**Background**

We make plastic and electronic components for hobby brands, with our own lines and toolmaking. One customer wants a complete beginner's kit: a hand radio, video goggles and a palm-sized ducted FPV quadcopter. Beginners fly indoors, hit walls and furniture, and land badly. This brief covers the quadcopter only.

**Goals**

- Flying mass of 40 g or less, within 105 × 105 × 50 mm.
- Full thrust of at least 1.8 times the weight.
- 4.5 minutes of flying per charge, at a mean draw of 15 W.
- It holds its place over a lit, patterned floor, and its height from 0.3 to 2.5 m, without help from the pilot.
- Live picture ahead, with the horizon near the middle in brisk forward flight.
- The owner can change a propeller or a worn drive without soldering.

**Constraints**

- Volume is 60,000 a year. This is a cheap product: cost decides between solutions that both work.
- It uses the kit's single-cell pack: 3.8 V, 300 mAh, pouch 11.3 × 6 × 54 mm, with a 13.2 mm wide end cap and a BT2.0 plug.
- It works with the kit's 2.4 GHz radio and 5.8 GHz analogue goggles. Video power is 25 mW.
- Our test bench loads software through a four-way, 1 mm pitch plug, 7 × 2.8 mm, without opening the craft.
- It survives 25 N upward on one landing point, 25 N rearward on a front corner, and a 10 N finger push on the lens.
- It is kept in homes, from dry winter heating to damp summers, and must stay tight in both.

**Design reasoning**

**Thrust from a very small disc**

At 35 g each rotor carries 8.75 gf in hover. The size limit and the pack settle the rotor. The pack is 11.3 mm wide and I want it below the deck, out of the air that leaves the ducts. That calls for about 14 mm between neighbouring bores. With 31 mm propellers in 33 mm bores the rotors stand 47 mm apart, and the craft is about 94 mm long over its bumpers. The next common propeller, 40 mm, needs a 42 mm bore and 56 mm between rotors. With the same bumpers that makes about 112 mm, over the limit.

A 31 mm disc has an area of 755 mm², so hover takes 0.59 W of ideal power. A propeller this small reaches perhaps 40%, so I expect 1.4 to 1.5 W at the shaft. At 27,000 rpm that is 0.5 mN m.

Brushless motors would last longer, but four of them need 24 power transistors. Brushed motors need four, so at this price brushed wins. A 7 mm coreless motor of 19,000 rpm/V gives 0.5 mN m an ampere: 1 A in hover, 2 A and 1 mN m at full throttle. Thrust grows with speed squared, so 38,000 rpm gives 9 × (38/27)² = 18 gf a rotor. The propeller goes straight on the 0.8 mm shaft, with no gears, and the motor's bronze sleeves carry it. Brushes wear out, so each motor gets its own plug.

**One moulding from pod to feet**

I could split the body at the deck, into a lower frame and an upper shell. The seam would then cut through duct walls only 0.7 mm thick, and need screws. Instead pod, deck, ducts, struts, motor sockets and feet are one injection moulding in nylon, which is tough and fills thin walls. My sums take PA6; the maker's frame is noted as PA12, so strength and grip must be worked out for that. At 60,000 a year the tool pays.

The shape has to leave a two-part tool without slides. The cavity forms the skin, the duct bores and the motor seats; the core forms the hollow side. Posts, bosses and camera ribs therefore all point down. The tool halves meet in the lens hole and in the windows of the feet. The feet's sides lean 3°, so that the halves close there without scraping.

Each foot is a loop under its motor, 3.6 mm wide at the floor, which also shields the leads. A 25 N landing goes from the collar into three struts, 8.3 N each. Over the 12.25 mm from collar to duct, held at both ends, that is 51 N mm. The struts are channels open below, with 0.7 mm sides. At the duct they are 2.1 mm deep with a modulus of about 1.4 mm³, which gives 37 MPa. Damp PA6 yields at about 45 MPa, so the margin is thin.

From there the load pulls on the narrow waists between the ducts. A tie runs behind the skirt at each waist and thickens it from 0.7 mm to about 1.8 mm at the sides and 2.3 mm at the ends, so that the thin skirt doesn't take the pull alone. At the nose and tail the fairing swells into bumpers, each backed by three ribs.

**Holding motors in a material that swells**

The can slides in from above until it meets a ledge. A plain bore tight enough for a damp summer would be very stiff to assemble, so three crush ribs grip the 7 mm can, 6.8 mm across as moulded. Damp nylon grows by about 1%, or 0.07 mm here, which still leaves 0.13 mm of grip. The ribs lie behind the struts. I estimate 40 N to press a motor in, provided that the frame is moisture-conditioned first; dry, it takes far more.

The propellers are PA6, with 0.55 mm blades that bend when they hit something. Their hubs have a blind bore with crush ribs and stop on the shaft's tip, 0.5 mm above the can. A thin tool fits in that gap.

**The pack under the belly**

A PA6 moulding, the cradle, closes the electronics bay from below and carries the pack. A lid with a latch would add a piece and a step. Two sprung straps, 0.8 mm thick, press the pouch up into a V of 45° runners with about 7 N each (an estimate). With friction of 0.3 on pads and runners it slides at about 10 N. A 25 N blow accelerates 35 g at 714 m/s², so the 8 g pack pulls with 6 N and stays put. Its cap stops against two guides. The straps clear the floor by 9.6 mm.

**Seeing the floor, and the air pressure**

The pack covers the middle of the belly, so the main board is a cross whose side arms reach past it. An optical-flow camera looks down from the left arm and a laser ranger from the right. The ranger fades at about 2 m, so a barometer takes over above that. Air at the rotor disc moves at about 7 m/s, a pressure of 29 Pa, which the barometer would read as more than 2 m of height. Open-cell foam on an adhesive foam collar covers its port.

The board is four-layer FR4, 0.8 mm thick. It sits on four silicone dampers, to keep motor vibration from the gyro.

The software lands the craft on a low cell, but software can hang, and a lithium cell drained too far can catch fire on its next charge. So the board also carries a hardware cut-off: a 2.3 V detector that opens a transistor in the cell's return. That is just under 2.4 V, where the logic's own supply gives out, so that in a burst of throttle the logic gives out before it trips. The transistor has at most 10 milliohm, which costs 0.08 V at 8 A. It closes again when the cell recovers to about 2.4 V, so a hung board can drain the cell only until it rests there.

**Camera and video**

The camera tilts up 30°. At that lean, level flight needs 1/cos 30° = 1.15 times the weight, well within the thrust. Two ribs in the pod take the upper front edge of its square holder, and a small PA6 mount presses it into them. The video board shares the mount's two screws. The lens has 0.7 mm of air round it in its hole, so a finger push goes into the mount. Its two tapered stops take 5 N each, at worst on their tips, and 4.3 N of that is sideways. The stress peaks 1.5 mm lower, where they measure 0.96 × 1.8 mm: 6.5 N mm on 0.52 mm³, or about 13 MPa.

**Leads and order of assembly**

Motors go in first, each plug fed through its socket ahead of the can. Then come the camera, mount, video board and two screws, all from below. The main board is plugged to the camera and video leads while held clear of the feet, then pushed over its posts; the slack folds up in the pod. The cradle and four screws close the bay.

The twisted motor leads clip to the inner struts and plug in through windows in the cradle, so a motor can be changed with the bay shut. Two notches grip the power lead, to spare its solder joints. The radio aerial leaves at the front and lies under the right-hand fairing. Propellers and pack come last.

**Check against the brief**

- Mass: met, about 35 g against 40 g.
- Size: met, about 87 × 94 × 42 mm against 105 × 105 × 50 mm.
- Thrust of 1.8 times the weight: 2.0 on a fresh cell by estimate, to be measured. The 1.8 needs about 2.9 V at the motors: 1.9 V for 35,700 rpm and 1.0 V lost in the winding, which I take as 0.55 ohm. The cut-off takes 0.08 V more, so the cell must give at least 3.0 V, plus what the fuse, shunt, motor switches and leads take. Whether a nearly empty one holds that at about 8 A, electronics included, is to be tested.
- 4.5 minutes at 15 W: missed in practice. 1.14 Wh lasts 4.6 minutes only if the cell is emptied; with a fifth kept back it is 3.6 minutes. The pack is fixed, so only a lower draw helps: before release it must measure no more than 0.8 × 1.14 Wh / 0.075 h = 12.2 W, or the buyer must agree to 3.6 minutes. The model has nothing yet that brings the draw down.
- Height and position hold: to be tested, above all where ranger hands over to barometer.
- Picture ahead: met by the 30° tilt. Video at 25 mW and both radio links: to be tested.
- Changing propellers and motors: no soldering. The pull-off forces are to be tested.
- Pack fit: met at its nominal size, 11.3 × 6 mm in a channel of 12.1 × 6.6 mm. A swollen pouch strains the straps more, and creep slackens them, both to be tested.
- Software plug: met, 7 mm in a 7.4 mm gap, under an arch in the rear skirt.
- 25 N on one foot: to be tested. With that load on all four feet I estimate 44 to 50 MPa in the waists, about the yield of damp nylon, so the ties there must be thickened before release.
- 25 N on a front corner: to be tested. The duct must not close the 1.1 mm tip gap.
- 10 N on the lens: the stops hold, at 13 MPa against 45; the mount's thin plate is to be tested.
- Damp and dry: 0.13 mm of grip remains on paper, less moulding tolerance and creep, which must be worked out; ageing is to be tested.
- Cost: not costed. Tool, mouldings and bought parts must be priced before release.

Three more weak spots stay open. The motor plugs are rated at 2 A, all of which full throttle uses; they need a higher rating. The pod has no vents, so the processor switches the video off after two idle minutes; if the pod gets too hot before that, it needs vents. 
And once the cut-off has opened, its detector and transistor still pass about 2 µA, or 1.4 mAh a month, so the pack must be unplugged for storage. The manual must say so, and the buyer must be asked whether the kit's charger refuses a cell drained too far.

design.py (build123d, millimetres) builds the pieces and their assembly, and ends with product, the parts list, where each made piece names the folder of its shop programs. Its other words: bodies: what moves as one, the first standing still; joins: how the copies of a body hold; joints: a tree, each at 0 in the pose drawn; flexible: thin and springy; cables: drawn only; order: each copy with the way it comes from, and how far; show: about six seconds of the product at work; yearly: how many are made in a year; spec: the ratings, loads, sizes and flows of such a product; drives: what moves each axis; tools: tool points with their payload; balances: it walks, flies, swims or balances. Part 1 of 2:

FILE: design.py
"""Ducted FPV trainer quadcopter, 66 mm between motors. The nose points to -y, the craft's left is +x."""
import functools
import math

from build123d import *


# Rotor square and ducts
ARM = 23.5
DUCT_R = 16.5
DUCT_Z = 18.5
DECK_Z = 24.5
WALL = 0.7
DRAFT = 1
SHUT_OFF = 3  # lean of the faces along which a mould's halves shut on each other

# Fairing round the ducts
SKIRT_Z = 20.5
SKIRT_R = 19.7
CREST_R = 17.2
NOTCH_R = 8
GUSSET = 1.2  # between duct and fairing
SKIRT = [(0, 1), (0.12, 0.99), (0.28, 0.93), (0.5, 0.78), (0.72, 0.57), (0.88, 0.35), (0.97, 0.15), (1, 0)]  # share of its height, share of its overhang
BUMPER = [(0, SKIRT_R), (22, 20.1), (45, 21.1), (68, 22.4), (88, 23.2), (104, 23.3)]  # bearing about the rotor, radius
BUMPER_STEP = [BUMPER[-1], (109, 22.7), (111.5, 21.4), (114, 20.2), (119, SKIRT_R)]
RIB = 0.6
BUMPER_RIBS = [(56, 21), (72, 21.9), (88, 22.5)]  # bearing, radius at the skirt
RIB_Z = (19.4, 20.8)  # their lower edge, at the duct and at the skirt
BUMPER_PAD = (6.5, 22.4)  # width from the last rib, underside
PAD_MARK = (96, 19.6, 2.6, 0.15)  # bearing, radius, side, depth
WAIST_TIES = (28.4, 27.9)  # ribs from duct to duct take a landing's pull off the skirt: their inner face at the sides and at the ends
TIE_OUT = 29.8
SERVICE_ARCH = (30, 0.7)  # radius and rise of the rear skirt over the service plug

# Camera pod: height, then the radii about POD_Y at each bearing from the nose
POD_Y = -5
POD_WALL = 0.8
POD_BEARINGS = (0, 20, 40, 60, 82, 105, 128, 150, 167, 180)
POD = [
    (24.3, (22.6, 20.4, 15.2, 14.5, 17.5, 21.5, 20.6, 22.0, 27.5, 30.5)),
    (24.9, (20.2, 18.4, 14.4, 13.6, 14.8, 17.2, 17.2, 19.5, 25.0, 28.3)),
    (26.0, (17.7, 16.6, 13.8, 12.9, 13.0, 14.0, 14.6, 17.3, 22.4, 25.6)),
    (28.0, (15.3, 14.7, 13.2, 12.1, 11.7, 11.9, 12.7, 15.3, 19.8, 22.5)),
    (31.2, (12.8, 12.9, 12.5, 11.6, 11.1, 11.2, 11.8, 13.6, 17.0, 19.0)),
    (35.0, (10.7, 11.1, 11.3, 10.9, 10.6, 10.6, 11.0, 12.1, 13.9, 15.0)),
    (38.2, (9.0, 9.3, 9.5, 9.4, 9.3, 9.3, 9.3, 9.6, 10.3, 10.7)),
    (40.4, (7.6, 7.6, 7.4, 7.1, 6.9, 6.7, 6.4, 6.3, 6.4, 6.5)),
    (41.7, (5.5, 5.3, 4.9, 4.4, 3.9, 3.5, 3.3, 3.2, 3.2, 3.2)),
    (42.3, (1.8, 1.7, 1.5, 1.3, 1.1, 1.0, 0.9, 0.9, 0.9, 0.9)),
]
LENS_TILT = 30
LENS_AT = (0, -14.9, 36.3)
LENS_HOLE = 11.2
LENS_CUT = 2.5

# Motor socket, foot and struts
MOTOR_D = 7  # 7 x 16 coreless motor
MOTOR_Z = 4.5
SOCKET_BORE = MOTOR_D - 0.2  # between the crush ribs, which spring the collar and still grip when the nylon is damp and warm
CRUSH_RIBS = 3  # one behind each strut
CRUSH_R = 0.3
SOCKET_R = 4.25
COLLAR_Z = (10.6, 19)
BEAD_R = 4.7
BEAD_H = 1
FOOT_W = 3.6  # at the floor
FOOT_ROUND = 3
FOOT_FLOOR = 1.1
LEDGE_R = 2.9
STRUTS = (60, 180, 300)  # from the outward diagonal
STRUT_W = 4.2
STRUT_DRAFT = 2
STRUT_BLEND = 1.5  # into the duct wall
STRUT_UNDER = [(4.4, 10.8), (9.5, 16.2), (DUCT_R + 0.3, DUCT_Z + 0.1)]
STRUT_TOP = [(3.7, 15.1), (9.5, 19.1), (DUCT_R + 0.3, 20.7)]
STRUT_GROOVE = [(4.8, 12.6), (9.5, 17.3), (DUCT_R - 0.1, 19.4)]
CLIP_R = (7.2, 9.2)
CLIP_SLOT = 1.5

# Posts of the main board, on the 26 mm whoop pattern
POST_AT = 18.4
POST_D = 2.8
POST_Z = 19.9
PILOT = 1.1  # for 1.4 mm tapping screws
PILOT_DEPTH = 3.9
DAMPER_H = 2.4  # as fitted
BOSS_AT = (8, -1)
BOSS_Z = 28.4

# Propeller: radius, chord, blade angle
PROP_D = 31
BLADES = 4
BLADE = [(3, 4.2, 42), (6, 6.0, 33), (9, 6.8, 26), (12.5, 6.6, 21), (16, 5.4, 17)]
BLADE_T = 0.55
BLADE_BEVEL = 0.7
BLADE_EDGE = 0.2
CAMBER = 0.05
HUB_D = 7
HUB_H = 4.8
HUB_WALL = 1
HUB_BOSS = 3.2
SHAFT_D = 0.8
HUB_BORE = SHAFT_D + 0.02  # it keeps the hub square, and its blind end stops it on the shaft's tip
HUB_DEPTH = HUB_H - HUB_WALL
HUB_GRIP = SHAFT_D - 0.1  # between three crush ribs along the bore
HUB_RIB = (0.1, 3.4)  # radius, length
HUB_LEAD = 0.3
PROP_Z = 21.5
BLADE_Z = 2.1
BLADE_ANGLES = (-10, 3, 70, 50)

# Cell, 1S 300 mAh, with a BT2.0 plug cap
CELL_W = 11.3
CELL_H = 6
CELL_L = 54
CELL_ROUND = 1.2
CELL_CAP = 6.5
CAP_W = 13.2  # its shoulders stop on the ends of the cradle's guides
NOSE = (5.2, 3.2, 4)  # BT2.0
PLUG_WALL = 0.6
PLUG_L = 9
PLUG_PIN = 1  # BT2.0
PLUG_PITCH = 2.4
CONTACT_D = 1.6

# Cradle
BELLY_Z = 17
CRADLE_TOP = 20.2
CRADLE_R = DUCT_R + WALL + 0.3
CRADLE_REACH = (29.2, -23.4, 29)  # side, front, rear
CRADLE_CORNER = (2.5, 1.5)  # side and front, rear
CRADLE_ROUND = 1.2
CHANNEL_W = 12.1  # for cells to 11.7 wide
CHANNEL_H = 6.6  # and to 6.5 thick
RAIL_T = 1.3
RAIL_Z = 14.8
RAIL_Y = (-8.4, 7)
STRAP_Y = (2.3, 6.2)
STRAP_T = 0.8
STRAP_BOW = 0.4
CELL_SQUEEZE = 0.4  # the pad on each strap is sprung this far
STRAP_PAD = (9, 1.8)  # radius of its crown, length of its ramp
RUNNERS = [(RAIL_Y[0], -6.6), (-1.8, 1.8)]  # a V over the cell's edges, which centres it, takes the straps' force and keeps its nose off the board
RUNNER = (1.7, 1.6)  # width, length of its ramp
RAMP = (2, 1)  # length and rise of the bay's front lip
GUIDE_W = 11.8
GUIDE_T = 0.8
GUIDE_Z = 15.3
GUIDE_Y = (12.4, 23)
BRACE_Z = 16
BAY = [(0, -16.3), (5.9, -16.3), (7.8, -11), (CHANNEL_W / 2, RAIL_Y[0]), (CHANNEL_W / 2, RAIL_Y[1]), (9.2, 11.6), (5.6, 15.8), (0, 15.8)]
PLUG_WINDOW = [(9.4, 7.2), (13, 7.2), (16.2, 6.2)]
SERVICE_WINDOW = (8.4, 5.6, 24.7)  # width, length, place
FLOW_AT = 24.3
FLOW_WINDOW = (5.2, 6)
RANGER_AT = -25
RANGER_WINDOW = (3.8, 5.7)
WINDOW_BEVEL = 0.3
SHROUD_Z = 19
SERVICE_GAP = 7.4  # JST SH plug, four ways, 7 over its ears
REAR_WALL = 1.4
LEAD_NOTCH = (1.2, 19.1, 4.9)  # width, height and place of the wire in it
SCREW_D = 1.4
SCREW_HEAD = (2.7, 1.16)
SCREW_HOLE = 1.7
HEAD_HOLE = 3.1
SEAT = 0.7

# Main board and what stands on it
BOARD_Z = 20.7
BOARD_T = 0.8
BOARD_TOP = BOARD_Z + BOARD_T
BOARD_R = DUCT_R + WALL + 0.55
BOARD_REACH = (27.9, -23.1, 27.4)
DAMPER_NECK = 3.9
DAMPER_D = 5
DAMPER_BORE = 2.6
DAMPER_SQUEEZE = 0.15  # at each end
SOCKET_AT = (14, 3.1)
SOCKET = (3.4, 5.2, 4.2)  # 1.25 mm wafer socket
SOCKET_ROOM = (2.4, 3.8, 3.2)
SOCKET_NOTCH = (3.4, 1)
PLUG_GRIP = 0.04
PIN_PITCH = 1.25
PIN_HOLE = 0.5
MOTOR_PLUG_HEAD = (3, 4.4, 1.2)
SH_DEPTH, SH_H = 4.25, 2.9  # JST SH, 1 mm pitch
SH_ROOM = (3, 1.8)
SERVICE_MOUTH = 26.8
HARNESS_MOUTH = -9
HARNESS_X, HARNESS_WAYS = -3.3, 6
CAMERA_X, CAMERA_WAYS = 5, 3
HARNESS_GRIP = 2
HARNESS_LOOP = 12.8  # both leads fold here: they are 10 mm longer than it takes to plug them in with the board held clear of the feet
BOARD_DROP = 26
BARO_AT = (-9.5, 0)
BARO = (2, 2.5, 0.95)  # BMP280
FOAM = (5.5, 6)
FOAM_T = 1.5
FOAM_CORNER = 0.8
COLLAR_T = 1
COLLAR_WINDOW = (2.5, 3, 0.5)
AERIAL_AT = (-3.6, -15.4)
CUTOFF_AT = (9.5, 1.8)  # the low-cell cut-off, beside the folded leads
CUTOFF = (3.3, 3.3, 1)
DETECTOR_AT = (9.5, -2.2)
DETECTOR = (2.9, 2.4, 1.1)  # SOT-23, over its legs

# Camera, its mount and the video board; depths lie behind the front of the lens
LENS_D = 9.8
LENS_HEAD = 3.6
LENS_THREAD = 7  # M7 x 0.35
BARREL_D = 8.8
CAMERA_DEPTHS = (5.7, 7, 10.4, 11.2, 11.9)  # barrel, holder, sensor board, its back, its parts
CAMERA_BOARD = 11
HOLDER = 9  # square
CAMERA_RIB = (4, 1.2, 2.4)  # two in the pod: place, reach down the holder's front and along its top
CAMERA_NIP = 0.15  # the mount's seat is sprung this far
CHEEK_NIP = 0.05  # and each of its cheeks
MOUNT_T = 0.9
MOUNT_FRONT = (6.4, -12)
SEAT_L = 2.2
CHEEK_H = 3.4
STOP_X = 4.4
STOP_UP = 3.5  # above the lens's axis
EAR_T = 1.2
EAR_Z = BOSS_Z - EAR_T
EAR_R = 1.9
VIDEO_Z = EAR_Z - BOARD_T
VIDEO_PLAN = [(10, -4.4), (10, 1.2), (4.8, 10.4)]
HARNESS_EYES = (-1, -3.2)  # middle of the row
EYE_PITCH = 1.2
CAMERA_LEAD = (3, 0.6)  # place, pitch
VIDEO_AERIAL_AT = (-4.6, 7)

# Inside of the motor, from the underside of its end cap
MOTOR_L = 16.5
CAN_WALL = 0.3
CAP_H = 1.2
TUBE_D = 2.2
TUBE_Z = 5.2
SLEEVE = (1.6, 1.3)
MAGNET = (4.8, 5.4, 15)
COIL = (6.1, 5.2, 4, 15.5)
COMMUTATOR = (1.6, 2, 0.7)  # diameter, lower end, thickness of its disc
BRUSH = (0.1, 0.8, 2.4)  # thickness, height, underside
BRUSH_POST = 2.2
SHAFT_Z = (0.8, PROP_Z + HUB_DEPTH - MOTOR_Z)  # a hub pressed home on its tip clears the can by 0.5

# Leads
MOTOR_WIRE = 0.6
POWER_WIRE = 1.5
FINE_WIRE = 0.5
POWER_PADS = (4.45, 21.4)
POWER_HOLE = 1.1

UP = (Align.CENTER, Align.CENTER, Align.MIN)
DOWN = (Align.CENTER, Align.CENTER, Align.MAX)
CORNERS = [(1, -1), (-1, -1), (-1, 1), (1, 1)]  # front left, front right, rear right, rear left
ROTORS = [(sx * ARM, sy * ARM) for sx, sy in CORNERS]
POSTS = [(POST_AT, 0), (0, POST_AT), (-POST_AT, 0), (0, -POST_AT)]
SOCKETS = [((sx * SOCKET_AT[0], sy * SOCKET_AT[1]), 90 - 90 * sx) for sx, sy in CORNERS]  # place and turn: the keyway lies inboard, and pin 1, the plus, toward the socket's own +y
EYES = [(HARNESS_EYES[0] + (way - (HARNESS_WAYS - 1) / 2) * EYE_PITCH, HARNESS_EYES[1]) for way in range(HARNESS_WAYS)]
BOSSES = [(side * BOSS_AT[0], BOSS_AT[1]) for side in (1, -1)]
LENS = Plane(origin=LENS_AT, x_dir=(1, 0, 0), z_dir=(0, -math.cos(math.radians(LENS_TILT)), math.sin(math.radians(LENS_TILT))))


def lean(height, angle=DRAFT):
    return height * math.tan(math.radians(angle))


def around(radius, bearing, z=0):
    """A point about the rear left rotor; bearing 0 is outboard, 90 aft."""
    return Vector(ARM + radius * math.cos(math.radians(bearing)), ARM + radius * math.sin(math.radians(bearing)), z)


def on_camera(up, depth, lift=0):
    """The y and z of a point above the lens's axis and behind its front."""
    at = LENS.from_local_coords((0, up, -depth))
    return at.Y, at.Z + lift


def fourfold(shape):
    """A feature of the rear left corner, mirrored into all four."""
    other = shape.mirror(Plane.YZ)
    return [shape, other, shape.mirror(Plane.XZ), other.mirror(Plane.XZ)]


def deck_outline(z, share, inset=0):
    """The four-lobed outline of the fairing, with that share of its overhang."""
    def reach(radius):
        return CREST_R + (radius - CREST_R) * share - inset

    def curve(rows):
        rows = [(bearing - 3 * inset * (bearing > 90), reach(radius)) for bearing, radius in rows]
        ways = [(around(r, b + 90) - around(0, 0)) * math.radians(1) for b, r in (rows[0], rows[-1])]
        return Edge.make_spline([around(r, b, z) for b, r in rows], ways, parameters=[b for b, r in rows], scale=False)

    span = SKIRT_R + NOTCH_R
    meet, ring = -math.degrees(math.asin(ARM / span)), reach(SKIRT_R)
    waist = around(span, meet).X - (span - ring)
    bumper, step = curve(BUMPER), curve(BUMPER_STEP)
    first, last = around(ring, meet, z), around(ring, 90 - meet, z)
    lobe = [Edge.make_three_point_arc(first, around(ring, meet / 2, z), bumper @ 0), bumper, step,
            Edge.make_three_point_arc(step @ 1, around(ring, 80 - meet, z), last)]
    side = Edge.make_three_point_arc((first.X, -first.Y, z), (waist, 0, z), first)
    return Face(Wire([e for edge in lobe for e in fourfold(edge)] + [side.rotate(Axis.Z, 90 * k) for k in range(4)]))


def deck_sections(wall=0):
    return [deck_outline(SKIRT_Z + up * (DECK_Z - wall - SKIRT_Z), share, wall * (1 - up / 2)) for up, share in SKIRT]


def pod_sections(wall=0):
    sections = []
    for k, (z, radii) in enumerate(POD):
        (z0, below), (z1, above) = POD[max(k - 1, 0)], POD[min(k + 1, len(POD) - 1)]
        slope = math.atan2((sum(below) - sum(above)) / len(radii), z1 - z0)
        half = [((r - wall * math.cos(slope)) * math.sin(math.radians(b)), POD_Y - (r - wall * math.cos(slope)) * math.cos(math.radians(b)))
                for b, r in zip(POD_BEARINGS, radii)]
        ring = half[::-1] + [(-x, y) for x, y in half[1:-1]]
        turns = [180 - b for b in POD_BEARINGS[::-1]] + [180 + b for b in POD_BEARINGS[1:]]
        sections.append(Face(Wire([Edge.make_spline([(x, y, z - wall * math.sin(slope)) for x, y in ring], periodic=True, parameters=turns)])))
    return sections


def turned(*outline):
    with BuildPart() as part:
        with BuildSketch(Plane.XZ):
            Polygon(*outline, align=None)
        revolve(axis=Axis.Z)
    return part.part


def peg(d, z0, z1, angle=DRAFT):
    """A round feature that widens upward by its draft."""
    return Solid.make_cone(d / 2, d / 2 + lean(z1 - z0, angle), z1 - z0, Plane.XY.offset(z0))


def fin(length, width, z0, z1, angle=0.5):
    """A rib along +x from the origin, which thickens upward by its draft."""
    flare = lean(z1 - z0, angle)
    return Solid.make_loft([Wire.make_polygon([(-more, -width / 2 - more, z), (length + more, -width / 2 - more, z), (length + more, width / 2 + more, z), (-more, width / 2 + more, z)])
                            for z, more in ((z0, 0), (z1, flare))], ruled=True)


def spoke(y0, y1, lean0, lean1):
    """The room between two leaning side faces that run outward along +x."""
    low, high = COLLAR_Z[0] - 1, DECK_Z
    side = [(0, y0, low), (0, y1, low), (0, y1 + lean(high - low, lean1), high), (0, y0 + lean(high - low, lean0), high)]
    return Solid.extrude(Face(Wire.make_polygon(side)), (SKIRT_R, 0, 0))


def dish(under, top):
    """The ring between two arcs, each through three (radius, height) points."""
    with BuildPart() as ring:
        with BuildSketch(Plane.XZ):
            with BuildLine():
                ThreePointArc(*under)
                ThreePointArc(*top)
                Line(under[0], top[0])
                Line(under[-1], top[-1])
            make_face()
        revolve(axis=Axis.Z)
    return ring.part


def raised(arc, by):
    return [(r, z + by) for r, z in arc]


def motor_room():
    """The can's seat, and under its ledge the room for the leads."""
    with BuildPart() as room:
        add(peg(2 * LEDGE_R, FOOT_FLOOR, MOTOR_Z + 1))
        fillet(room.edges().sort_by(Axis.Z)[0], FOOT_ROUND - FOOT_FLOOR)
        add(peg(MOTOR_D, MOTOR_Z, MOTOR_Z + MOTOR_L, 0.6))
        with Locations((0, 0, MOTOR_Z)), PolarLocations(SOCKET_BORE / 2 + CRUSH_R, CRUSH_RIBS, 180 / CRUSH_RIBS):
            Cylinder(CRUSH_R, MOTOR_L, align=UP, mode=Mode.SUBTRACT)
    return room.part


@functools.cache
def leg():
    """Motor socket with its looped foot, three struts and the lead's clip; +x is the outward diagonal."""
    low, high = COLLAR_Z
    with BuildPart() as foot:
        add(peg(2 * SOCKET_R - 0.2, 0, low + 0.2, 0.6))
        fillet(foot.edges().sort_by(Axis.Z)[0], FOOT_ROUND)
        with BuildSketch(Plane.XZ):
            Trapezoid(FOOT_W + 2 * lean(high, SHUT_OFF), high, 90 - SHUT_OFF, rotation=180, align=(Align.CENTER, Align.MAX))
        extrude(amount=BEAD_R, both=True, mode=Mode.INTERSECT)
    half = STRUT_W / 2
    neck = half - lean(STRUT_TOP[-1][1] - low + 2, STRUT_DRAFT)
    with BuildPart() as root:
        with BuildSketch() as plan:
            with Locations((DUCT_R, 0)):
                Rectangle(4 * STRUT_BLEND, STRUT_W + 2 * STRUT_BLEND)
            Circle(DUCT_R + 0.1, mode=Mode.SUBTRACT)
            with Locations((DUCT_R, 0)):
                Rectangle(4 * STRUT_BLEND, 2 * neck)
            fillet(plan.vertices().filter_by_position(Axis.Y, -half, half).group_by(Axis.X)[-1], STRUT_BLEND)
        extrude(amount=DECK_Z)
    with BuildPart() as strut:
        add(dish(STRUT_UNDER, STRUT_TOP) & (spoke(-half, half, STRUT_DRAFT, -STRUT_DRAFT) + root.part))
        add(dish(raised(STRUT_GROOVE, -4), STRUT_GROOVE) & spoke(WALL - half, half - WALL, STRUT_DRAFT, -STRUT_DRAFT), mode=Mode.SUBTRACT)
    with BuildPart() as clip:
        add(dish(raised(STRUT_UNDER, 0.1), raised(STRUT_UNDER, 2.6)) & spoke(half - 0.6, half + CLIP_SLOT + WALL, 0, -STRUT_DRAFT))
        add(dish(raised(STRUT_UNDER, 1.1), raised(STRUT_UNDER, 4)) & spoke(0, half + CLIP_SLOT - 0.3, 0, 0.5), mode=Mode.SUBTRACT)
        with Locations((sum(CLIP_R) / 2 - 0.8, 0)):
            Box(CLIP_R[1] - CLIP_R[0], 2 * DUCT_R, DECK_Z, align=UP, mode=Mode.INTERSECT)
    with BuildPart() as part:
        with BuildSketch(Plane.XZ):
            Polygon((0, low), (BEAD_R - 0.3, low), (BEAD_R, low + 0.3), (BEAD_R - 0.1, low + BEAD_H), (SOCKET_R + 0.1, low + BEAD_H + 0.3),
                    (SOCKET_R, high), (0, high), align=None)
        revolve(axis=Axis.Z)
        add(foot.part)
        add([strut.part.rotate(Axis.Z, angle) for angle in STRUTS])
        add(clip.part.rotate(Axis.Z, 180))
        add(motor_room(), mode=Mode.SUBTRACT)
        with Locations((0, 0, high - 0.7)):
            Cone(SOCKET_BORE / 2 - 0.1, MOTOR_D / 2 + 0.3, 0.8, align=UP, mode=Mode.SUBTRACT)  # lead-in for the can
    return part.part


def camera_rib():
    """It hangs from the pod's roof, and its notch takes the upper front edge of the camera's holder."""
    x, front, along = CAMERA_RIB
    corners = [on_camera(HOLDER / 2 - down, CAMERA_DEPTHS[1] + back) for down, back in ((front, 0), (0, 0), (0, along))]
    (y0, z0), (y1, z1), top = corners[0], corners[-1], POD[-1][0]
    with BuildPart() as rib:
        with BuildSketch(Plane.YZ):
            Polygon(*corners, (y1 + lean(top - z1), top), (y0 - lean(top - z0), top), align=None)
        extrude(amount=HOLDER)
        add(Pos(x, -ARM) * Rot(Z=90) * fin(2 * ARM, WALL, z1 - 0.5, top + 0.5), mode=Mode.INTERSECT)
    return rib.part


def bumper_rib(bearing, reach):
    """It stiffens a bumper, and its lower edge slopes up from the duct to the skirt."""
    with BuildPart() as rib:
        with BuildSketch(Plane.XZ):
            Polygon((DUCT_R + 0.3, RIB_Z[0]), (DUCT_R + WALL + 0.3, RIB_Z[0]), (reach, RIB_Z[1]), (reach + 2, RIB_Z[1]), (reach + 2, DECK_Z), (DUCT_R + 0.3, DECK_Z), align=None)
        extrude(amount=RIB, both=True)
        add(fin(2 * DUCT_R, RIB, RIB_Z[0], DECK_Z), mode=Mode.INTERSECT)
    return Location((ARM, ARM, 0), bearing) * rib.part


def service_arch(more=0):
    """The room under the rear skirt and its tie, where the service plug goes in."""
    radius, rise = SERVICE_ARCH
    with BuildPart() as arch:
        with BuildSketch(Plane.XZ.offset(-BOARD_REACH[2])):
            with Locations((0, SKIRT_Z + rise - radius)):
                Circle(radius + more)
            with Locations((0, SKIRT_Z - 0.05)):
                Rectangle(ARM, rise + 1, align=(Align.CENTER, Align.MIN), mode=Mode.INTERSECT)
        extrude(amount=-NOTCH_R)
    return arch.part


@functools.cache
def make_frame():
    """Pod, deck, ducts, struts and motor sockets in one moulding."""
    top, duct, knee = POD[-1][0], DUCT_R + WALL, DECK_Z - WALL - GUSSET
    ribs = [rib for row in BUMPER_RIBS for rib in fourfold(bumper_rib(*row))]
    with BuildPart() as room:
        loft(deck_sections(WALL))
        loft(pod_sections(POD_WALL))
        with Locations(*ROTORS):
            add(turned((0, DUCT_Z), (duct, DUCT_Z), (duct + lean(knee - DUCT_Z), knee), (duct + GUSSET, DECK_Z - WALL + 0.2), (duct + GUSSET + lean(top - DECK_Z), top), (0, top)),
                mode=Mode.SUBTRACT)
        add(ribs, mode=Mode.SUBTRACT)
        (width, underside), (bearing, _) = BUMPER_PAD, BUMPER_RIBS[-1]
        add(fourfold(Pos(around(DUCT_R - 2, bearing)) * Rot(Z=bearing) * Pos(Y=width / 2) * fin(10, width, underside, DECK_Z)), mode=Mode.SUBTRACT)
        for k, inner in enumerate(2 * WAIST_TIES):
            add(Rot(Z=90 * k) * Pos((inner + TIE_OUT) / 2, -NOTCH_R) * Rot(Z=90) * fin(2 * NOTCH_R, TIE_OUT - inner, SKIRT_Z - 0.1, DECK_Z + 1), mode=Mode.SUBTRACT)
        add([camera_rib(), camera_rib().mirror(Plane.YZ)], mode=Mode.SUBTRACT)
        # Board posts, with three ribs as a shoulder for the damper
        with Locations(*POSTS):
            add(peg(POST_D, POST_Z, LENS_AT[2], 0.6), mode=Mode.SUBTRACT)
        with PolarLocations(POST_AT, 4):
            add([fin(POST_D - 0.4, RIB, POST_Z + DAMPER_H, LENS_AT[2]).rotate(Axis.Z, angle) for angle in (-90, 0, 90)], mode=Mode.SUBTRACT)
        # Bosses of the camera mount, each tied to the pod's side
        for (x, y), angle in zip(BOSSES, (0, 180)):
            with Locations(Location((x, y, 0), angle)):
                add([peg(POST_D, BOSS_Z, top, 0.6), fin(5, RIB, BOSS_Z + 0.3, top)], mode=Mode.SUBTRACT)
    with BuildPart() as frame:
        loft(deck_sections())
        loft(pod_sections())
        with Locations(*ROTORS):
            add(peg(2 * (DUCT_R + WALL), DUCT_Z, SKIRT_Z + 1))
        with Locations(*POSTS):
            add(peg(POST_D, POST_Z, SKIRT_Z + 1, 0.6))
        add([rib.split(Plane.XY.offset(SKIRT_Z), Keep.BOTTOM) for rib in ribs])
        add(room.part, mode=Mode.SUBTRACT)
        with Locations(*ROTORS):
            add(peg(2 * DUCT_R, DUCT_Z - 0.1, top), mode=Mode.SUBTRACT)
        add(fourfold(Pos(ARM, ARM) * Rot(Z=45) * leg()))
        bearing, radius, side, depth = PAD_MARK
        add(fourfold(Pos(around(radius, bearing, underside - depth)) * Rot(Z=bearing) * Solid.make_box(side, side, 2 * depth, Plane((-side / 2, -side / 2, 0)))), mode=Mode.SUBTRACT)
        add(service_arch(), mode=Mode.SUBTRACT)
        with Locations(LENS):
            Cylinder(LENS_HOLE / 2, 2 * LENS_CUT, mode=Mode.SUBTRACT)
        with Locations(*[(x, y, POST_Z) for x, y in POSTS], *[(x, y, BOSS_Z) for x, y in BOSSES]):
            Cylinder(PILOT / 2, PILOT_DEPTH, align=UP, mode=Mode.SUBTRACT)
            Cone(PILOT / 2 + 0.2, PILOT / 2, 0.3, align=UP, mode=Mode.SUBTRACT)
    return frame.part


def blade_point(row, along, off, hand):
    """A point of a blade's section: along the chord from -0.5 (trailing) to 0.5 (leading), off the camber line."""
    radius, chord, angle = row
    u, v = along * chord, CAMBER * chord * (1 - 4 * along ** 2)
    c, s = math.cos(math.radians(angle)), math.sin(math.radians(angle))
    return Vector(radius, hand * (u * c - v * s), BLADE_Z + u * s + v * c + off / c)


def blade_section(row, hand):
    """A cambered plate, bevelled on both sides toward its leading and its trailing edge."""
    full = 0.5 - BLADE_BEVEL / row[1]
    edges = []
    for side in (1, -1):
        middle = [blade_point(row, side * along, side * BLADE_T / 2, hand) for along in (-full, 0, full)]
        start, end = (blade_point(row, side * along, side * BLADE_EDGE / 2, hand) for along in (-0.5, 0.5))
        edges += [Edge.make_line(start, middle[0]), Edge.make_three_point_arc(*middle), Edge.make_line(middle[-1], end),
                  Edge.make_line(end, blade_point(row, side * 0.5, -side * BLADE_EDGE / 2, hand))]
    return Face(Wire(edges))


@functools.cache
def make_propeller_ccw():
    with BuildPart() as blade:
        loft([blade_section(row, 1) for row in BLADE])
        Cylinder(PROP_D / 2, 2 * HUB_H, rotation=(0, 0, 45), mode=Mode.INTERSECT)
    with BuildPart() as propeller:
        Cylinder(HUB_D / 2, HUB_H, rotation=(0, 0, 45), align=UP)
        fillet(propeller.edges().sort_by(Axis.Z)[-1], 0.6)
        with PolarLocations(0, BLADES):
            add(blade.part)
        with BuildSketch():
            Circle(HUB_D / 2 - HUB_WALL)
            Circle(HUB_BOSS / 2, mode=Mode.SUBTRACT)
        extrude(amount=HUB_H - HUB_WALL, taper=DRAFT, mode=Mode.SUBTRACT)
        Cylinder(HUB_BORE / 2, HUB_DEPTH, align=UP, mode=Mode.SUBTRACT)
        radius, length = HUB_RIB
        with Locations((0, 0, HUB_DEPTH - length)):
            with PolarLocations(HUB_GRIP / 2 + radius, 3):
                Cylinder(radius, length, align=UP)
            Cone(HUB_BORE / 2 - 0.005, HUB_GRIP / 2 - 0.02, HUB_LEAD, align=UP, mode=Mode.SUBTRACT)  # lead-in to the ribs
        Cone(HUB_BORE / 2 + HUB_LEAD, HUB_BORE / 2, HUB_LEAD, align=UP, mode=Mode.SUBTRACT)  # lead-in for the shaft
    return propeller.part


def make_propeller_cw():
    with BuildPart() as propeller:
        add(mirror(make_propeller_ccw(), Plane.XZ, mode=Mode.PRIVATE))
    return propeller.part


def cross_plan(reach, clear, corners, inset=0):
    """The cross that lies between the four ducts; corners: their radius at the sides and the front, and at the rear."""
    side, front, rear = reach
    with BuildSketch() as plan:
        Rectangle(2 * (side - inset), ARM)
        with Locations((0, (front + rear) / 2)):
            Rectangle(ARM + 2, rear - front - 2 * inset)
        with Locations(*ROTORS):
            Circle(clear + inset, mode=Mode.SUBTRACT)
        fillet(plan.vertices().filter_by_position(Axis.Y, -2 * ARM, ARM), corners[0] - inset)
        fillet(plan.vertices().group_by(Axis.Y)[-1], corners[1] - inset)
    return plan.sketch


def both_sides(half):
    return half + [(-x, y) for x, y in half[::-1] if x]


def channel_section(side=0, under=0):
    """The room for the cell between the rails, over the bowed straps; side and under: the walls round it."""
    half, top, floor = CHANNEL_W / 2 + side, BELLY_Z + WALL, BELLY_Z - CHANNEL_H - under
    toe = half - lean(top - floor)
    with BuildSketch(Plane.XZ) as section:
        with BuildLine():
            Polyline(*both_sides([(toe, floor), (half, top)]))
            ThreePointArc((-toe, floor), (0, floor + STRAP_BOW), (toe, floor))
        make_face()
        fillet(section.vertices().group_by(Axis.Y)[0], 0.8 + side)
    return section.sketch


def front_lip(thickness):
    """The bay's front edge is turned up, so that the cell's nose rides down under it."""
    (half, y), (length, rise) = BAY[1], RAMP
    with BuildPart() as lip:
        with BuildSketch(Plane.YZ):
            Polygon((y - 0.1, BELLY_Z), (y, BELLY_Z), (y + length, BELLY_Z + rise), (y + length, BELLY_Z + rise + thickness), (y - 0.1, BELLY_Z + thickness - 0.05), align=None)
        extrude(amount=half + 0.4, both=True)
    return lip.part


def strap_pad(front):
    """A crowned pad on a strap, with a ramp toward the rear."""
    (radius, ramp), length = STRAP_PAD, STRAP_Y[1] - STRAP_Y[0] - 0.3
    root, crown = BELLY_Z - CHANNEL_H - 0.1, BELLY_Z - CELL_H + CELL_SQUEEZE
    with BuildPart() as pad:
        with BuildSketch(Plane.YZ), Locations((front, root)):
            Polygon((0, 0), (length, 0), (length, STRAP_BOW), (length - ramp, crown - root + 0.1), (0.1, crown - root + 0.1), align=None)
        extrude(amount=CELL_W / 2, both=True)
        with Locations((0, 0, crown - radius)):
            Cylinder(radius, ARM, rotation=(90, 0, 0), mode=Mode.INTERSECT)
    return pad.part


def runner(front, rear):
    """It hangs on a rail, and its 45 degree face lies on the cell's rounded edge."""
    (width, ramp), half = RUNNER, CHANNEL_W / 2
    low = BELLY_Z + CELL_W / 2 - half - CELL_ROUND * (2 - math.sqrt(2))
    top = low + width + 0.4
    with BuildPart() as part:
        with BuildSketch(Plane.XZ.offset(-rear)):
            Polygon((half - width, low + width), (half + 0.1, low - 0.1), (half + WALL, low - 0.1), (half + WALL, top), (half - width, top), align=None)
        extrude(amount=rear - front)
        with BuildSketch(Plane.YZ):
            Polygon((rear - ramp, low - 0.1), (rear, low - 0.1), (rear, low + width - 0.1), align=None)
        extrude(amount=CHANNEL_W, mode=Mode.SUBTRACT)
    return part.part


@functools.cache
def make_cradle():
    """Belly plate with the cell's rails and straps; it closes the electronics bay."""
    floor, half = BELLY_Z + WALL, CHANNEL_W / 2
    low, (near, far) = BELLY_Z - CHANNEL_H - 2 * STRAP_T, STRAP_Y
    with BuildPart() as straps:
        extrude(channel_section(RAIL_T, STRAP_T), amount=ARM, both=True)
        extrude(channel_section(), amount=ARM, both=True, mode=Mode.SUBTRACT)
        with BuildSketch(Plane.YZ) as side:
            Polygon((RAIL_Y[0], floor), (RAIL_Y[0] + 0.2, RAIL_Z), (-far - 0.1, RAIL_Z), (-far + 0.1, low), (-near - 0.1, low), (-near + 0.1, RAIL_Z),
                    (near - 0.1, RAIL_Z), (near + 0.1, low), (far - 0.1, low), (far + 0.1, RAIL_Z), (RAIL_Y[1] + 0.6, BRACE_Z), (RAIL_Y[1] + 0.7, floor), align=None)
            fillet(side.vertices().group_by(Axis.Y)[1].sort_by(Axis.X)[1:-1], 0.8)
        extrude(amount=CHANNEL_W, both=True, mode=Mode.INTERSECT)
        add([strap_pad(y) for y in (near + 0.15, 0.15 - far)])
        add([runner(*ends).mirror(Plane.YZ) for ends in RUNNERS] + [runner(*ends) for ends in RUNNERS])
    with BuildPart() as guide:
        inner = ARM - GUIDE_W / 2 - GUIDE_T
        for z, outer in ((GUIDE_Z, inner + GUIDE_T), (BELLY_Z, CRADLE_R + CRADLE_ROUND + 0.1)):
            with BuildSketch(Plane.XY.offset(z)):
                with Locations((ARM, ARM)):
                    Circle(outer)
                    Circle(inner, mode=Mode.SUBTRACT)
                with Locations((0, GUIDE_Y[0])):
                    Rectangle(ARM, GUIDE_Y[1] - GUIDE_Y[0], align=Align.MIN, mode=Mode.INTERSECT)
            extrude(amount=BELLY_Z + CRADLE_ROUND + 0.1 - z)
        chamfer(guide.edges().group_by(Axis.Z)[0].sort_by(Axis.Y)[-1], 0.7)
        with BuildSketch(Plane.XY.offset(BRACE_Z)):
            Polygon((half + 0.5, RAIL_Y[1] + 0.2), (half + 1.2, RAIL_Y[1] - 0.4), (10.4, 11.7), (9.6, 12.8), (9.3, 11.5), align=None)
        extrude(amount=floor - BRACE_Z - 0.1)
    with BuildPart() as room:
        extrude(Pos(Z=floor) * cross_plan(CRADLE_REACH, CRADLE_R, CRADLE_CORNER, WALL), amount=CRADLE_TOP - floor)
        fillet(room.edges().group_by(Axis.Z)[0], CRADLE_ROUND - WALL)
        split(bisect_by=Plane.XZ.offset(REAR_WALL - CRADLE_REACH[2]))
    with BuildPart() as cradle:
        extrude(Pos(Z=BELLY_Z) * cross_plan(CRADLE_REACH, CRADLE_R, CRADLE_CORNER), amount=CRADLE_TOP - BELLY_Z)
        fillet(cradle.edges().group_by(Axis.Z)[0], CRADLE_ROUND)
        add([guide.part, guide.part.mirror(Plane.YZ)])
        add(room.part, mode=Mode.SUBTRACT)
        with Locations((RANGER_AT, 0, floor)):
            Box(RANGER_WINDOW[0] + 2 * RIB, RANGER_WINDOW[1] + 2 * RIB, SHROUD_Z - floor, align=UP)  # shades the ranger
        with BuildSketch(Plane.XY.offset(BELLY_Z)):
            Polygon(*both_sides(BAY), align=None)
            for turn in (0, 180):
                Polygon(*[(x, -y) for x, y in PLUG_WINDOW], *PLUG_WINDOW[::-1], align=None, rotation=turn)
            with Locations((0, SERVICE_WINDOW[2])):
                RectangleRounded(*SERVICE_WINDOW[:2], 0.8)
            with Locations((FLOW_AT, 0)):
                RectangleRounded(*FLOW_WINDOW, 1.6)
            with Locations((RANGER_AT, 0)):
                RectangleRounded(*RANGER_WINDOW, 0.3)
        extrude(amount=SHROUD_Z - BELLY_Z, mode=Mode.SUBTRACT)
        with BuildSketch(Plane.XY.offset(BELLY_Z)), Locations((RANGER_AT, 0)):
            RectangleRounded(RANGER_WINDOW[0] + 2 * WINDOW_BEVEL, RANGER_WINDOW[1] + 2 * WINDOW_BEVEL, 0.3 + WINDOW_BEVEL)
        extrude(amount=WINDOW_BEVEL + 0.1, taper=45, mode=Mode.SUBTRACT)
        with Locations((0, CRADLE_REACH[2], BELLY_Z)):
            Box(SERVICE_GAP, 3 * REAR_WALL, CRADLE_TOP - BELLY_Z, align=UP, mode=Mode.SUBTRACT)  # way in for the service plug
        with BuildSketch(Plane.XZ.offset(-CRADLE_REACH[2])):  # two notches grip the power lead, so that it doesn't bend at its solder
            with Locations((0, CRADLE_TOP)), GridLocations(2 * LEAD_NOTCH[2], 0, 2, 1):
                SlotCenterToCenter(2 * (CRADLE_TOP - LEAD_NOTCH[1]), LEAD_NOTCH[0], rotation=90)
        extrude(amount=REAR_WALL + 0.2, mode=Mode.SUBTRACT)
        with Locations((AERIAL_AT[0], CRADLE_REACH[1], CRADLE_TOP)):
            Box(1.6, 2 * CRADLE_CORNER[0], 1, align=DOWN, mode=Mode.SUBTRACT)  # way out for the aerial
        add([straps.part, front_lip(WALL)])
        with BuildSketch(Plane.XY.offset(BELLY_Z - CELL_H)):  # the rails' mouth flares
            Polygon(*both_sides([(half - 0.2, far - 1.5), (half + 0.7, RAIL_Y[1] + 1)]), align=None)
        extrude(amount=CELL_H + WALL, mode=Mode.SUBTRACT)
        with Locations(*[(x, y, POST_Z) for x, y in POSTS]):
            Cylinder(HEAD_HOLE / 2 + 0.6, POST_Z - floor, align=DOWN)
        with Locations(*[Location((x, y, BELLY_Z), (180, 0, 0)) for x, y in POSTS]):
            CounterBoreHole(SCREW_HOLE / 2, HEAD_HOLE / 2, POST_Z - SEAT - BELLY_Z, depth=POST_Z - BELLY_Z)
    return cradle.part


@functools.cache
def make_camera_mount():
    """A V of a seat and two back stops, which presses the camera's square holder into the pod's ribs; two cheeks centre it."""
    (x, y), cheek, window = BOSS_AT, HOLDER / 2 - CHEEK_NIP, CAMERA_BOARD / 2 + 0.3
    toe, heel = (on_camera(-HOLDER / 2, CAMERA_DEPTHS[1] + along, CAMERA_NIP) for along in (0, SEAT_L))
    top = on_camera(STOP_UP, CAMERA_DEPTHS[3], CAMERA_NIP)
    foot, back = top[0] - lean(top[1] - BOSS_Z, LENS_TILT), top[0] + MOUNT_T
    with BuildPart() as stop:
        with BuildSketch(Plane.YZ):
            Polygon((foot, BOSS_Z), (back + lean(top[1] - BOSS_Z), BOSS_Z), (back, top[1]), top, align=None)
        extrude(amount=x)
        with BuildSketch(Plane.XZ):
            with Locations((STOP_X, BOSS_Z)):
                Trapezoid(MOUNT_T + 0.2, HOLDER, 90 - DRAFT, align=Align.MIN)
        extrude(amount=ARM, mode=Mode.INTERSECT)
    with BuildPart() as mount:
        with BuildSketch(Plane.XY.offset(EAR_Z)) as plate:
            Polygon((0, MOUNT_FRONT[1]), MOUNT_FRONT, (x + EAR_R, y - EAR_R), (x + EAR_R, y + EAR_R), (window, y + EAR_R), (STOP_X, back + 0.3), (STOP_X, foot),
                    (window, foot), (window, heel[0]), (0, heel[0]), align=None)
            fillet(plate.vertices().group_by(Axis.Y)[-1], EAR_R - 0.3)
            with Locations(BOSS_AT):
                Circle(SCREW_HOLE / 2, mode=Mode.SUBTRACT)
        extrude(amount=EAR_T)
        with BuildSketch(Plane.YZ.offset(cheek)):
            with Locations((MOUNT_FRONT[1], EAR_Z)):
                Rectangle(heel[0] - MOUNT_FRONT[1], CHEEK_H, align=Align.MIN)
        extrude(amount=MOUNT_T)
        chamfer(mount.edges().group_by(Axis.Z)[-1].sort_by(Axis.X)[0], 0.3)
        with Locations((0, MOUNT_FRONT[1], EAR_Z)):
            Box(cheek, heel[0] - MOUNT_FRONT[1], EAR_T, align=Align.MIN, mode=Mode.SUBTRACT)
        with BuildSketch(Plane.YZ):
            Polygon((MOUNT_FRONT[1], EAR_Z), (heel[0], EAR_Z), heel, toe, (MOUNT_FRONT[1], toe[1]), align=None)
        extrude(amount=cheek)
        add(stop.part)
        mirror(about=Plane.YZ)
    return mount.part


def main_board_plan():
    return cross_plan(BOARD_REACH, BOARD_R, (1.5, 1.5))


def make_main_board():
    """Flight controller, receiver and motor switches, on four layers."""
    with BuildPart() as board:
        extrude(main_board_plan(), amount=BOARD_T)
        with Locations(*POSTS):
            Hole(DAMPER_NECK / 2)
        with Locations(*[at for at, _ in SOCKETS]):
            with GridLocations(0, PIN_PITCH, 1, 2):
                Hole(PIN_HOLE / 2)
        with Locations((0, POWER_PADS[1])), GridLocations(2 * POWER_PADS[0], 0, 2, 1):
            Hole(POWER_HOLE / 2)
    return board.part


def video_board_plan():
    with BuildSketch() as plan:
        Polygon(*both_sides(VIDEO_PLAN), align=None)
        fillet(plan.vertices(), 1.5)
    return plan.sketch


def make_video_board():
    """5.8 GHz, 25 mW video transmitter."""
    with BuildPart() as board:
        extrude(video_board_plan(), amount=BOARD_T)
        with Locations(*BOSSES):
            Hole(SCREW_HOLE / 2)
        with Locations(VIDEO_AERIAL_AT, *EYES):
            Hole(PIN_HOLE / 2)
    return board.part


def make_foam_collar():
    """Adhesive on both faces; it carries the pad over the barometer, so that no glue covers the port."""
    with BuildPart() as collar:
        with BuildSketch():
            RectangleRounded(*FOAM, FOAM_CORNER)
            RectangleRounded(*COLLAR_WINDOW, mode=Mode.SUBTRACT)
        extrude(amount=COLLAR_T)
    return collar.part


def make_barometer_foam():
    """Open-cell pad that keeps light and propeller wash off the barometer's port."""
    with BuildPart() as foam:
        with BuildSketch():
            RectangleRounded(*FOAM, FOAM_CORNER)
        extrude(amount=FOAM_T)
    return foam.part


# Bought parts


def tube(outer, inner, z0, z1):
    return turned((inner / 2, z0), (outer / 2, z0), (outer / 2, z1), (inner / 2, z1))


def make_motor_can():
    """Steel can with the bearing tube in its nose."""
    out, under = MOTOR_D / 2, MOTOR_L - CAN_WALL
    with BuildPart() as can:
        add(turned((out - CAN_WALL, CAP_H), (out, CAP_H), (out, MOTOR_L), (SLEEVE[0] / 2, MOTOR_L), (SLEEVE[0] / 2, TUBE_Z), (TUBE_D / 2, TUBE_Z),
                   (TUBE_D / 2, under), (out - CAN_WALL, under)))
        fillet(can.edges().group_by(Axis.Z)[-1].sort_by(SortBy.LENGTH)[-1], 0.4)
    return can.part


def make_motor_magnet():
    return tube(MAGNET[0], TUBE_D, *MAGNET[1:])


def make_motor_sleeve():
    return tube(SLEEVE[0], SHAFT_D + 0.03, 0, SLEEVE[1])


def make_motor_end_cap():
    """Carries the brushes, and takes the shaft's end load."""
    out, spigot = MOTOR_D / 2 - 0.05, MOTOR_D / 2 - CAN_WALL
    with BuildPart() as cap:
        add(turned((0, 0), (out - 0.2, 0), (out, 0.2), (out, CAP_H), (spigot, CAP_H), (spigot, CAP_H + 0.6), (1, CAP_H + 0.6), (1, SHAFT_Z[0]), (0, SHAFT_Z[0])))
        with PolarLocations(0, 2):
            with Locations((BRUSH_POST, COMMUTATOR[0] / 2 + BRUSH[0], CAP_H)):
                Box(0.8, 0.6, sum(BRUSH[1:]) - CAP_H, align=(Align.CENTER, Align.MIN, Align.MIN))
    return cap.part


def make_motor_brush():
    with BuildPart() as brush:
        with Locations((BRUSH_POST + 0.4, COMMUTATOR[0] / 2, BRUSH[2])):
            Box(BRUSH_POST + 1, *BRUSH[:2], align=(Align.MAX, Align.MIN, Align.MIN))
    return brush.part


def make_motor_shaft():
    with BuildPart() as shaft:
        with Locations((0, 0, SHAFT_Z[0])):
            Cylinder(SHAFT_D / 2, SHAFT_Z[1] - SHAFT_Z[0], align=UP)
        chamfer(shaft.edges().filter_by(GeomType.CIRCLE), 0.12)
    return shaft.part


def make_motor_coil():
    return tube(*COIL)


def make_motor_commutator():
    d, low, disc = COMMUTATOR
    return turned((SHAFT_D / 2, low), (d / 2, low), (d / 2, COIL[2]), (COIL[1] / 2, COIL[2]), (COIL[1] / 2, COIL[2] + disc), (SHAFT_D / 2, COIL[2] + disc))


def make_motor_socket():
    """Hangs under the board, with its pins through it."""
    with BuildPart() as socket:
        Box(*SOCKET, align=DOWN)
        with Locations((0, 0, -SOCKET[2])):
            Box(*SOCKET_ROOM, align=UP, mode=Mode.SUBTRACT)
            with Locations((-SOCKET[0] / 2, 0)):
                Box(SOCKET[0], 1.2, SOCKET_ROOM[2], align=UP, mode=Mode.SUBTRACT)  # keyway
            with Locations((SOCKET[0] / 2, 0)):
                Box(SOCKET[0], *SOCKET_NOTCH, align=UP, mode=Mode.SUBTRACT)
        with GridLocations(0, PIN_PITCH, 1, 2):
            Cylinder(PIN_HOLE / 2 - 0.05, BOARD_T + 0.5, align=UP)
    return socket.part


def make_motor_plug():
    with BuildPart() as plug:
        with Locations((0, 0, -SOCKET[2])):
            Box(SOCKET_ROOM[0] + PLUG_GRIP, *SOCKET_ROOM[1:], align=UP)
            chamfer(plug.edges().group_by(Axis.Z)[-1], 0.3)
            Box(*MOTOR_PLUG_HEAD, align=DOWN)
            with Locations((-SOCKET_ROOM[0] / 2, 0)):
                Box(0.6, 1, SOCKET_ROOM[2] - 0.6, align=UP)  # key
        with Locations((0, 0, -SOCKET[2] - MOTOR_PLUG_HEAD[2])):
            with GridLocations(0, PIN_PITCH, 1, 2):
                Box(1.2, 0.9, 0.4, align=UP, mode=Mode.SUBTRACT)
    return plug.part


def sh_socket(ways):
    """JST SH side-entry socket on z = 0; its mouth lies at y = 0 and faces +y."""
    with BuildPart() as socket:
        Box(ways + 2, SH_DEPTH, SH_H, align=(Align.CENTER, Align.MAX, Align.MIN))
        with Locations((0, 0, SH_H / 2)):
            Box(ways + 0.6, *SH_ROOM, align=(Align.CENTER, Align.MAX, Align.CENTER), mode=Mode.SUBTRACT)
        with Locations((0, -SH_DEPTH)):
            with GridLocations(1, 0, ways, 1):
                Box(0.25, 0.7, 0.25, align=(Align.CENTER, Align.MAX, Align.MIN))
    return socket.part


def make_service_socket():
    return sh_socket(4)


def make_harness_socket():
    return sh_socket(HARNESS_WAYS)


def make_camera_socket():
    return sh_socket(CAMERA_WAYS)


def sh_plug(ways):
    with BuildPart() as plug:
        with Locations((0, 0, SH_H / 2)):
            Box(ways + 0.6 + PLUG_GRIP, *SH_ROOM, align=(Align.CENTER, Align.MAX, Align.CENTER))
            Box(ways + 2, HARNESS_GRIP, SH_H - 0.1, align=(Align.CENTER, Align.MIN, Align.CENTER))
    return plug.part


def make_harness_plug():
    return sh_plug(HARNESS_WAYS)


def make_camera_plug():
    return sh_plug(CAMERA_WAYS)


def make_flow_camera():
    """PMW3901 with its lens, looking down."""
    with BuildPart() as flow:
        Box(6, 6, 2.3, align=DOWN)
        with Locations((0, 0, -2.3)):
            Cone(1.7, 2, 0.8, align=DOWN)
        with Locations((0, 0, -3.1)):
            Cone(1.2, 0.6, 0.4, align=UP, mode=Mode.SUBTRACT)
    return flow.part


def make_laser_ranger():
    """VL53L0X, looking down."""
    with BuildPart() as ranger:
        Box(2.4, 4.4, 1, align=DOWN)
        with Locations((0, 0, -1)):
            with GridLocations(0, 3, 1, 2):
                Cylinder(0.3, 0.15, align=UP, mode=Mode.SUBTRACT)
    return ranger.part


def make_barometer():
    with BuildPart() as barometer:
        Box(*BARO, align=UP)
    return barometer.part


def make_cutoff_switch():
    """Transistor in the cell's return."""
    with BuildPart() as switch:
        Box(*CUTOFF, align=UP)
    return switch.part


def make_cutoff_detector():
    """Opens the cut-off switch when the cell is nearly empty."""
    with BuildPart() as detector:
        Box(*DETECTOR, align=UP)
    return detector.part


def make_damper():
    bore, neck, flange = DAMPER_BORE / 2, DAMPER_NECK / 2, DAMPER_D / 2
    low, under, over, high = -DAMPER_SQUEEZE, BOARD_Z - POST_Z, BOARD_TOP - POST_Z, DAMPER_H + DAMPER_SQUEEZE
    return turned((bore, low), (flange - 0.4, low), (flange, low + 0.5), (flange, under), (neck, under), (neck, over), (flange, over), (flange, high - 0.5),
                  (flange - 0.4, high), (bore, high))

def make_camera():
    """Lens holder and sensor board; the lens looks along +z from the origin."""
    barrel, holder, board, back, parts = CAMERA_DEPTHS
    with BuildPart() as camera:
        with Locations((0, 0, -barrel)):
            Cylinder(BARREL_D / 2, holder - barrel, align=DOWN)
        for size, front, rear in ((HOLDER, holder, board), (CAMERA_BOARD, board, back), (CAMERA_BOARD - 3, back, parts)):
            with Locations((0, 0, -front)):
                Box(size, size, rear - front, align=DOWN)
        Cylinder(LENS_THREAD / 2, board - 0.6, align=DOWN, mode=Mode.SUBTRACT)
    return camera.part


def make_camera_lens():
    head, glass = LENS_D / 2, 2.4
    with BuildPart() as lens:
        with BuildSketch(Plane.XZ):
            with BuildLine():
                Polyline((glass, -0.7), (glass + 0.3, -0.7), (head - 1.2, -0.3), (head - 1.2, 0), (head - 0.4, 0), (head, -0.4), (head, -LENS_HEAD),
                         (LENS_THREAD / 2, -LENS_HEAD), (LENS_THREAD / 2, -8.6), (0, -8.6), (0, 0))
                TangentArc((0, 0), (glass, -0.7), tangent=(1, 0))
            make_face()
        revolve(axis=Axis.Z)
    return lens.part


def plug_face(more=0):
    """The keyed outline of a BT2.0 plug."""
    with BuildSketch(Plane.XZ) as face:
        Rectangle(NOSE[0] + 2 * more, NOSE[1] + 2 * more)
        chamfer(face.vertices().group_by(Axis.Y)[0], 0.8 + more / 2)
    return face.sketch


def make_cell():
    """The pouch; its cap's shoulder lies at the origin."""
    with BuildPart() as cell:
        with Locations((0, -CELL_CAP)):
            Box(CELL_W, CELL_L, CELL_H, align=(Align.CENTER, Align.MAX, Align.CENTER))
        fillet(cell.edges().filter_by(Axis.Y) + cell.edges().group_by(Axis.Y)[0], CELL_ROUND)
    return cell.part


def make_cell_cap():
    with BuildPart() as cap:
        with BuildSketch(Plane.XZ):
            RectangleRounded(CAP_W, CELL_H - 0.1, 0.4)
        extrude(amount=CELL_CAP)
        chamfer(cap.edges().group_by(Axis.Y)[-1], 0.3)
        extrude(plug_face(), amount=-NOSE[2])
        with Locations(Plane.XZ.offset(-NOSE[2])):
            with GridLocations(PLUG_PITCH, 0, 2, 1):
                Cylinder(CONTACT_D / 2, NOSE[2] + CELL_CAP, align=UP, mode=Mode.SUBTRACT)
    return cap.part


def make_cell_contact():
    """A socket contact, from the pouch's tab to the face of the cap."""
    bore = PLUG_PIN / 2 - 0.01
    return turned((0, -CELL_CAP), (CONTACT_D / 2, -CELL_CAP), (CONTACT_D / 2, NOSE[2]), (bore, NOSE[2]), (bore, 0), (0, 0))


def make_battery_plug():
    with BuildPart() as plug:
        extrude(plug_face(PLUG_WALL), amount=-PLUG_L)
        extrude(plug_face(), amount=-NOSE[2], mode=Mode.SUBTRACT)
        with Locations(Plane.XZ.offset(-NOSE[2])):
            with GridLocations(PLUG_PITCH, 0, 2, 1):
                Cylinder(CONTACT_D / 2, PLUG_L - NOSE[2], align=DOWN, mode=Mode.SUBTRACT)
    return plug.part


def make_plug_pin():
    pin, cup = PLUG_PIN / 2, (CONTACT_D + PLUG_GRIP) / 2
    return turned((0, 0.8), (pin - 0.2, 0.8), (pin, 1.1), (pin, NOSE[2]), (cup, NOSE[2]), (cup, PLUG_L), (0, PLUG_L))


def make_screw(length):
    (head, high), shank = SCREW_HEAD, SCREW_D / 2
    with BuildPart() as screw:
        add(turned((0, -length), (0.15, -length), (shank, 1.12 - length), (shank, 0), (head / 2, 0), (head / 2, 0.67), (0.95, high), (0, high)))
        with Locations((0, 0, high)):
            for turn in (0, 90):
                Box(1.5, 0.35, 0.6, rotation=(0, 0, turn), align=DOWN, mode=Mode.SUBTRACT)
    return screw.part


# Leads


COLOURS = {"red": "#c8302a", "black": "#18181a", "white": "#f0f0ec", "blue": "#2f62c8", "grey blue": "#7583b0", "yellow": "#e6c22e", "green": "#2f9a4a"}
CELL_AT = (0, GUIDE_Y[1] + CELL_CAP, BELLY_Z - CELL_H / 2)
UNDER_VIDEO = VIDEO_Z - 3 * FINE_WIRE


def wire(d, colour, *stations):
    return {"d": d, "finish": f"{COLOURS[colour]} rubber", "through": [["body", [round(v, 2) for v in at], [round(v, 3) for v in Vector(way).normalized()]] for at, way in stations]}


def motor_pair(sx, sy, colours):
    """A twisted pair: out of the end cap and the foot, up the leg, through the clip, and down and up into the plug; the first colour ends on pin 1, the plus."""
    inward, across = Vector(-sx, -sy).normalized(), Vector(sx, -sy).normalized()
    on_leg = [(0.8, 0, MOTOR_Z), (1.5, 0, 2.8), (3.2, 0, 2.1), (4.9, 0.1, 2.9), (5.7, 0.6, 5.2), (5.6, 2, 9), (5.2, 2.8, 12.5), (5.7, 2.7, 15.3), (7.4, 2.6, 17.2), (10, 3.3, 17.7)]
    under = [(17.6, 11, 15.6), (16.4, 8.7, 12.9), (15.1, 6.1, 11.6), (14.2, 3.8, 12.6), (*SOCKET_AT, BOARD_Z - SOCKET[2] - MOTOR_PLUG_HEAD[2] + 0.4)]
    route = Edge.make_spline([inward * u + across * v + (sx * ARM, sy * ARM, z) for u, v, z in on_leg] + [Vector(sx * x, sy * y, z) for x, y, z in under],
                             tangents=[(0, 0, -1), (0, 0, 1)], scale=False)
    steps, turns = 120, 3
    sides = [across]
    for k in range(1, steps + 1):
        way = route % (k / steps)
        sides.append((sides[-1] - way * sides[-1].dot(way)).normalized())
    twist = 360 * turns * sx * sy + math.degrees(math.atan2(sx * sides[-1].X, sx * sides[-1].Y))
    pair = []
    for sign, colour in zip((1, -1), colours):
        points = []
        for k, side in enumerate(sides):
            t = k / steps
            done, spread = (math.sin(math.pi / 2 * min(max(s, 0), 1)) ** 2 for s in ((t - 0.1) / 0.85, (t - 0.85) / 0.15))
            apart = (MOTOR_WIRE + 0.04) * (1 - spread) + PIN_PITCH * spread
            points.append(route @ t + side.rotate(Axis((0, 0, 0), route % t), twist * done) * (sign * apart / 2))
        pair.append(wire(MOTOR_WIRE, colour, *[(points[k], points[min(k + 1, steps)] - points[max(k - 1, 0)]) for k in range(0, steps + 1, 4)]))
    return pair


def power_wire(side, colour):
    """From its pad under the board, with the bare end through the hole, out by its notch, and round in a loop into the plug."""
    x, y, z = side * POWER_PADS[0], POWER_PADS[1], BOARD_Z - POWER_WIRE / 2
    notch = side * LEAD_NOTCH[2]
    end = Vector(side * PLUG_PITCH / 2, CELL_AT[1] + PLUG_L, CELL_AT[2])
    span = Vector(side * 3, 0, 1).normalized() * (3.3 * POWER_WIRE)
    turn = end + (0, 2.5, 0)
    return wire(POWER_WIRE, colour, ((x, y, z), (0, 1, 0)), ((notch, CRADLE_REACH[2] - REAR_WALL, LEAD_NOTCH[1]), (0, 1, 0)),
                ((notch, CRADLE_REACH[2] + 3, LEAD_NOTCH[1]), (0, 1, 0)), (turn + span * 2, (0, 1, 0)), (turn + span + (0, span.length, 0), -span),
                (turn, (0, -1, 0)), (end, (0, -1, 0)))


def fold(lane, x):
    """The slack of a wire between the two boards: aft under the video board, round a half turn, and forward into its plug at x."""
    low, bend = BOARD_TOP + SH_H / 2, 3.2 * FINE_WIRE
    return [((lane, HARNESS_LOOP / 2, UNDER_VIDEO), (0, 1, 0)), ((lane, HARNESS_LOOP, low + 2 * bend), (0, 1, 0)), ((lane, HARNESS_LOOP + bend, low + bend), (0, 0, -1)),
            ((lane, HARNESS_LOOP, low), (0, -1, 0)), ((x, HARNESS_MOUTH + HARNESS_GRIP, low), (0, -1, 0))]


def harness_wire(way, colour):
    """Soldered through its eye in the video board."""
    x, y = EYES[way]
    return wire(FINE_WIRE, colour, ((x, y, VIDEO_Z), (0, 0, -1)), ((x, y + VIDEO_Z - UNDER_VIDEO, UNDER_VIDEO), (0, 1, 0)), *fold(x, HARNESS_X + way - (HARNESS_WAYS - 1) / 2))


def camera_wire(way, colour):
    """From the camera's back, down ahead of the video board."""
    x, bend = CAMERA_LEAD[0] + (way - 1) * CAMERA_LEAD[1], 3.2 * FINE_WIRE
    y, z = on_camera(-1, CAMERA_DEPTHS[-1] + FINE_WIRE / 2)
    return wire(FINE_WIRE, colour, ((x, y, z), -LENS.y_dir), ((x, y - 0.9, UNDER_VIDEO + bend), (0, 0, -1)), ((x, y - 0.9 + bend, UNDER_VIDEO), (0, 1, 0)),
                *fold(x, CAMERA_X + way - (CAMERA_WAYS - 1) / 2))


def radio_aerial():
    """A quarter wave at 2.4 GHz, laid into the groove under the front right fairing."""
    x, y = AERIAL_AT
    z = BOARD_Z - FINE_WIRE / 2
    groove = [(-around(DUCT_R + WALL + 0.8, b, -SKIRT_Z - 0.1), around(0, 0) - around(1, b - 90)) for b in (150, 130, 110)]
    return wire(FINE_WIRE, "red", ((x, y, z), (0, -1, 0)), ((x, CRADLE_REACH[1], z - 0.1), (-0.1, -1, -0.1)),
                ((x - 2, -TIE_OUT, SKIRT_Z - FINE_WIRE), (-0.6, -1, 0)), *groove)


def video_aerial():
    x, y = VIDEO_AERIAL_AT
    return wire(FINE_WIRE, "black", ((x, y, EAR_Z), (0, 0, 1)), ((x + 1.3, y - 1.5, EAR_Z + 6), (0.3, -0.45, 1)), ((x + 3.6, y - 6, EAR_Z + 11), (0.4, -1, 0.7)))


if __name__ == "__main__":
    motors = [Location((x, y, MOTOR_Z)) for x, y in ROTORS]
    hubs = [Location((x, y, PROP_Z), angle) for (x, y), angle in zip(ROTORS, BLADE_ANGLES)]
    sockets = [Location((*at, BOARD_Z), turn) for at, turn in SOCKETS]
    poles = [Location(CELL_AT) * Location((side * PLUG_PITCH / 2, 0, 0), (-90, 0, 0)) for side in (1, -1)]
    clockwise, anticlockwise = make_propeller_cw(), make_propeller_ccw()
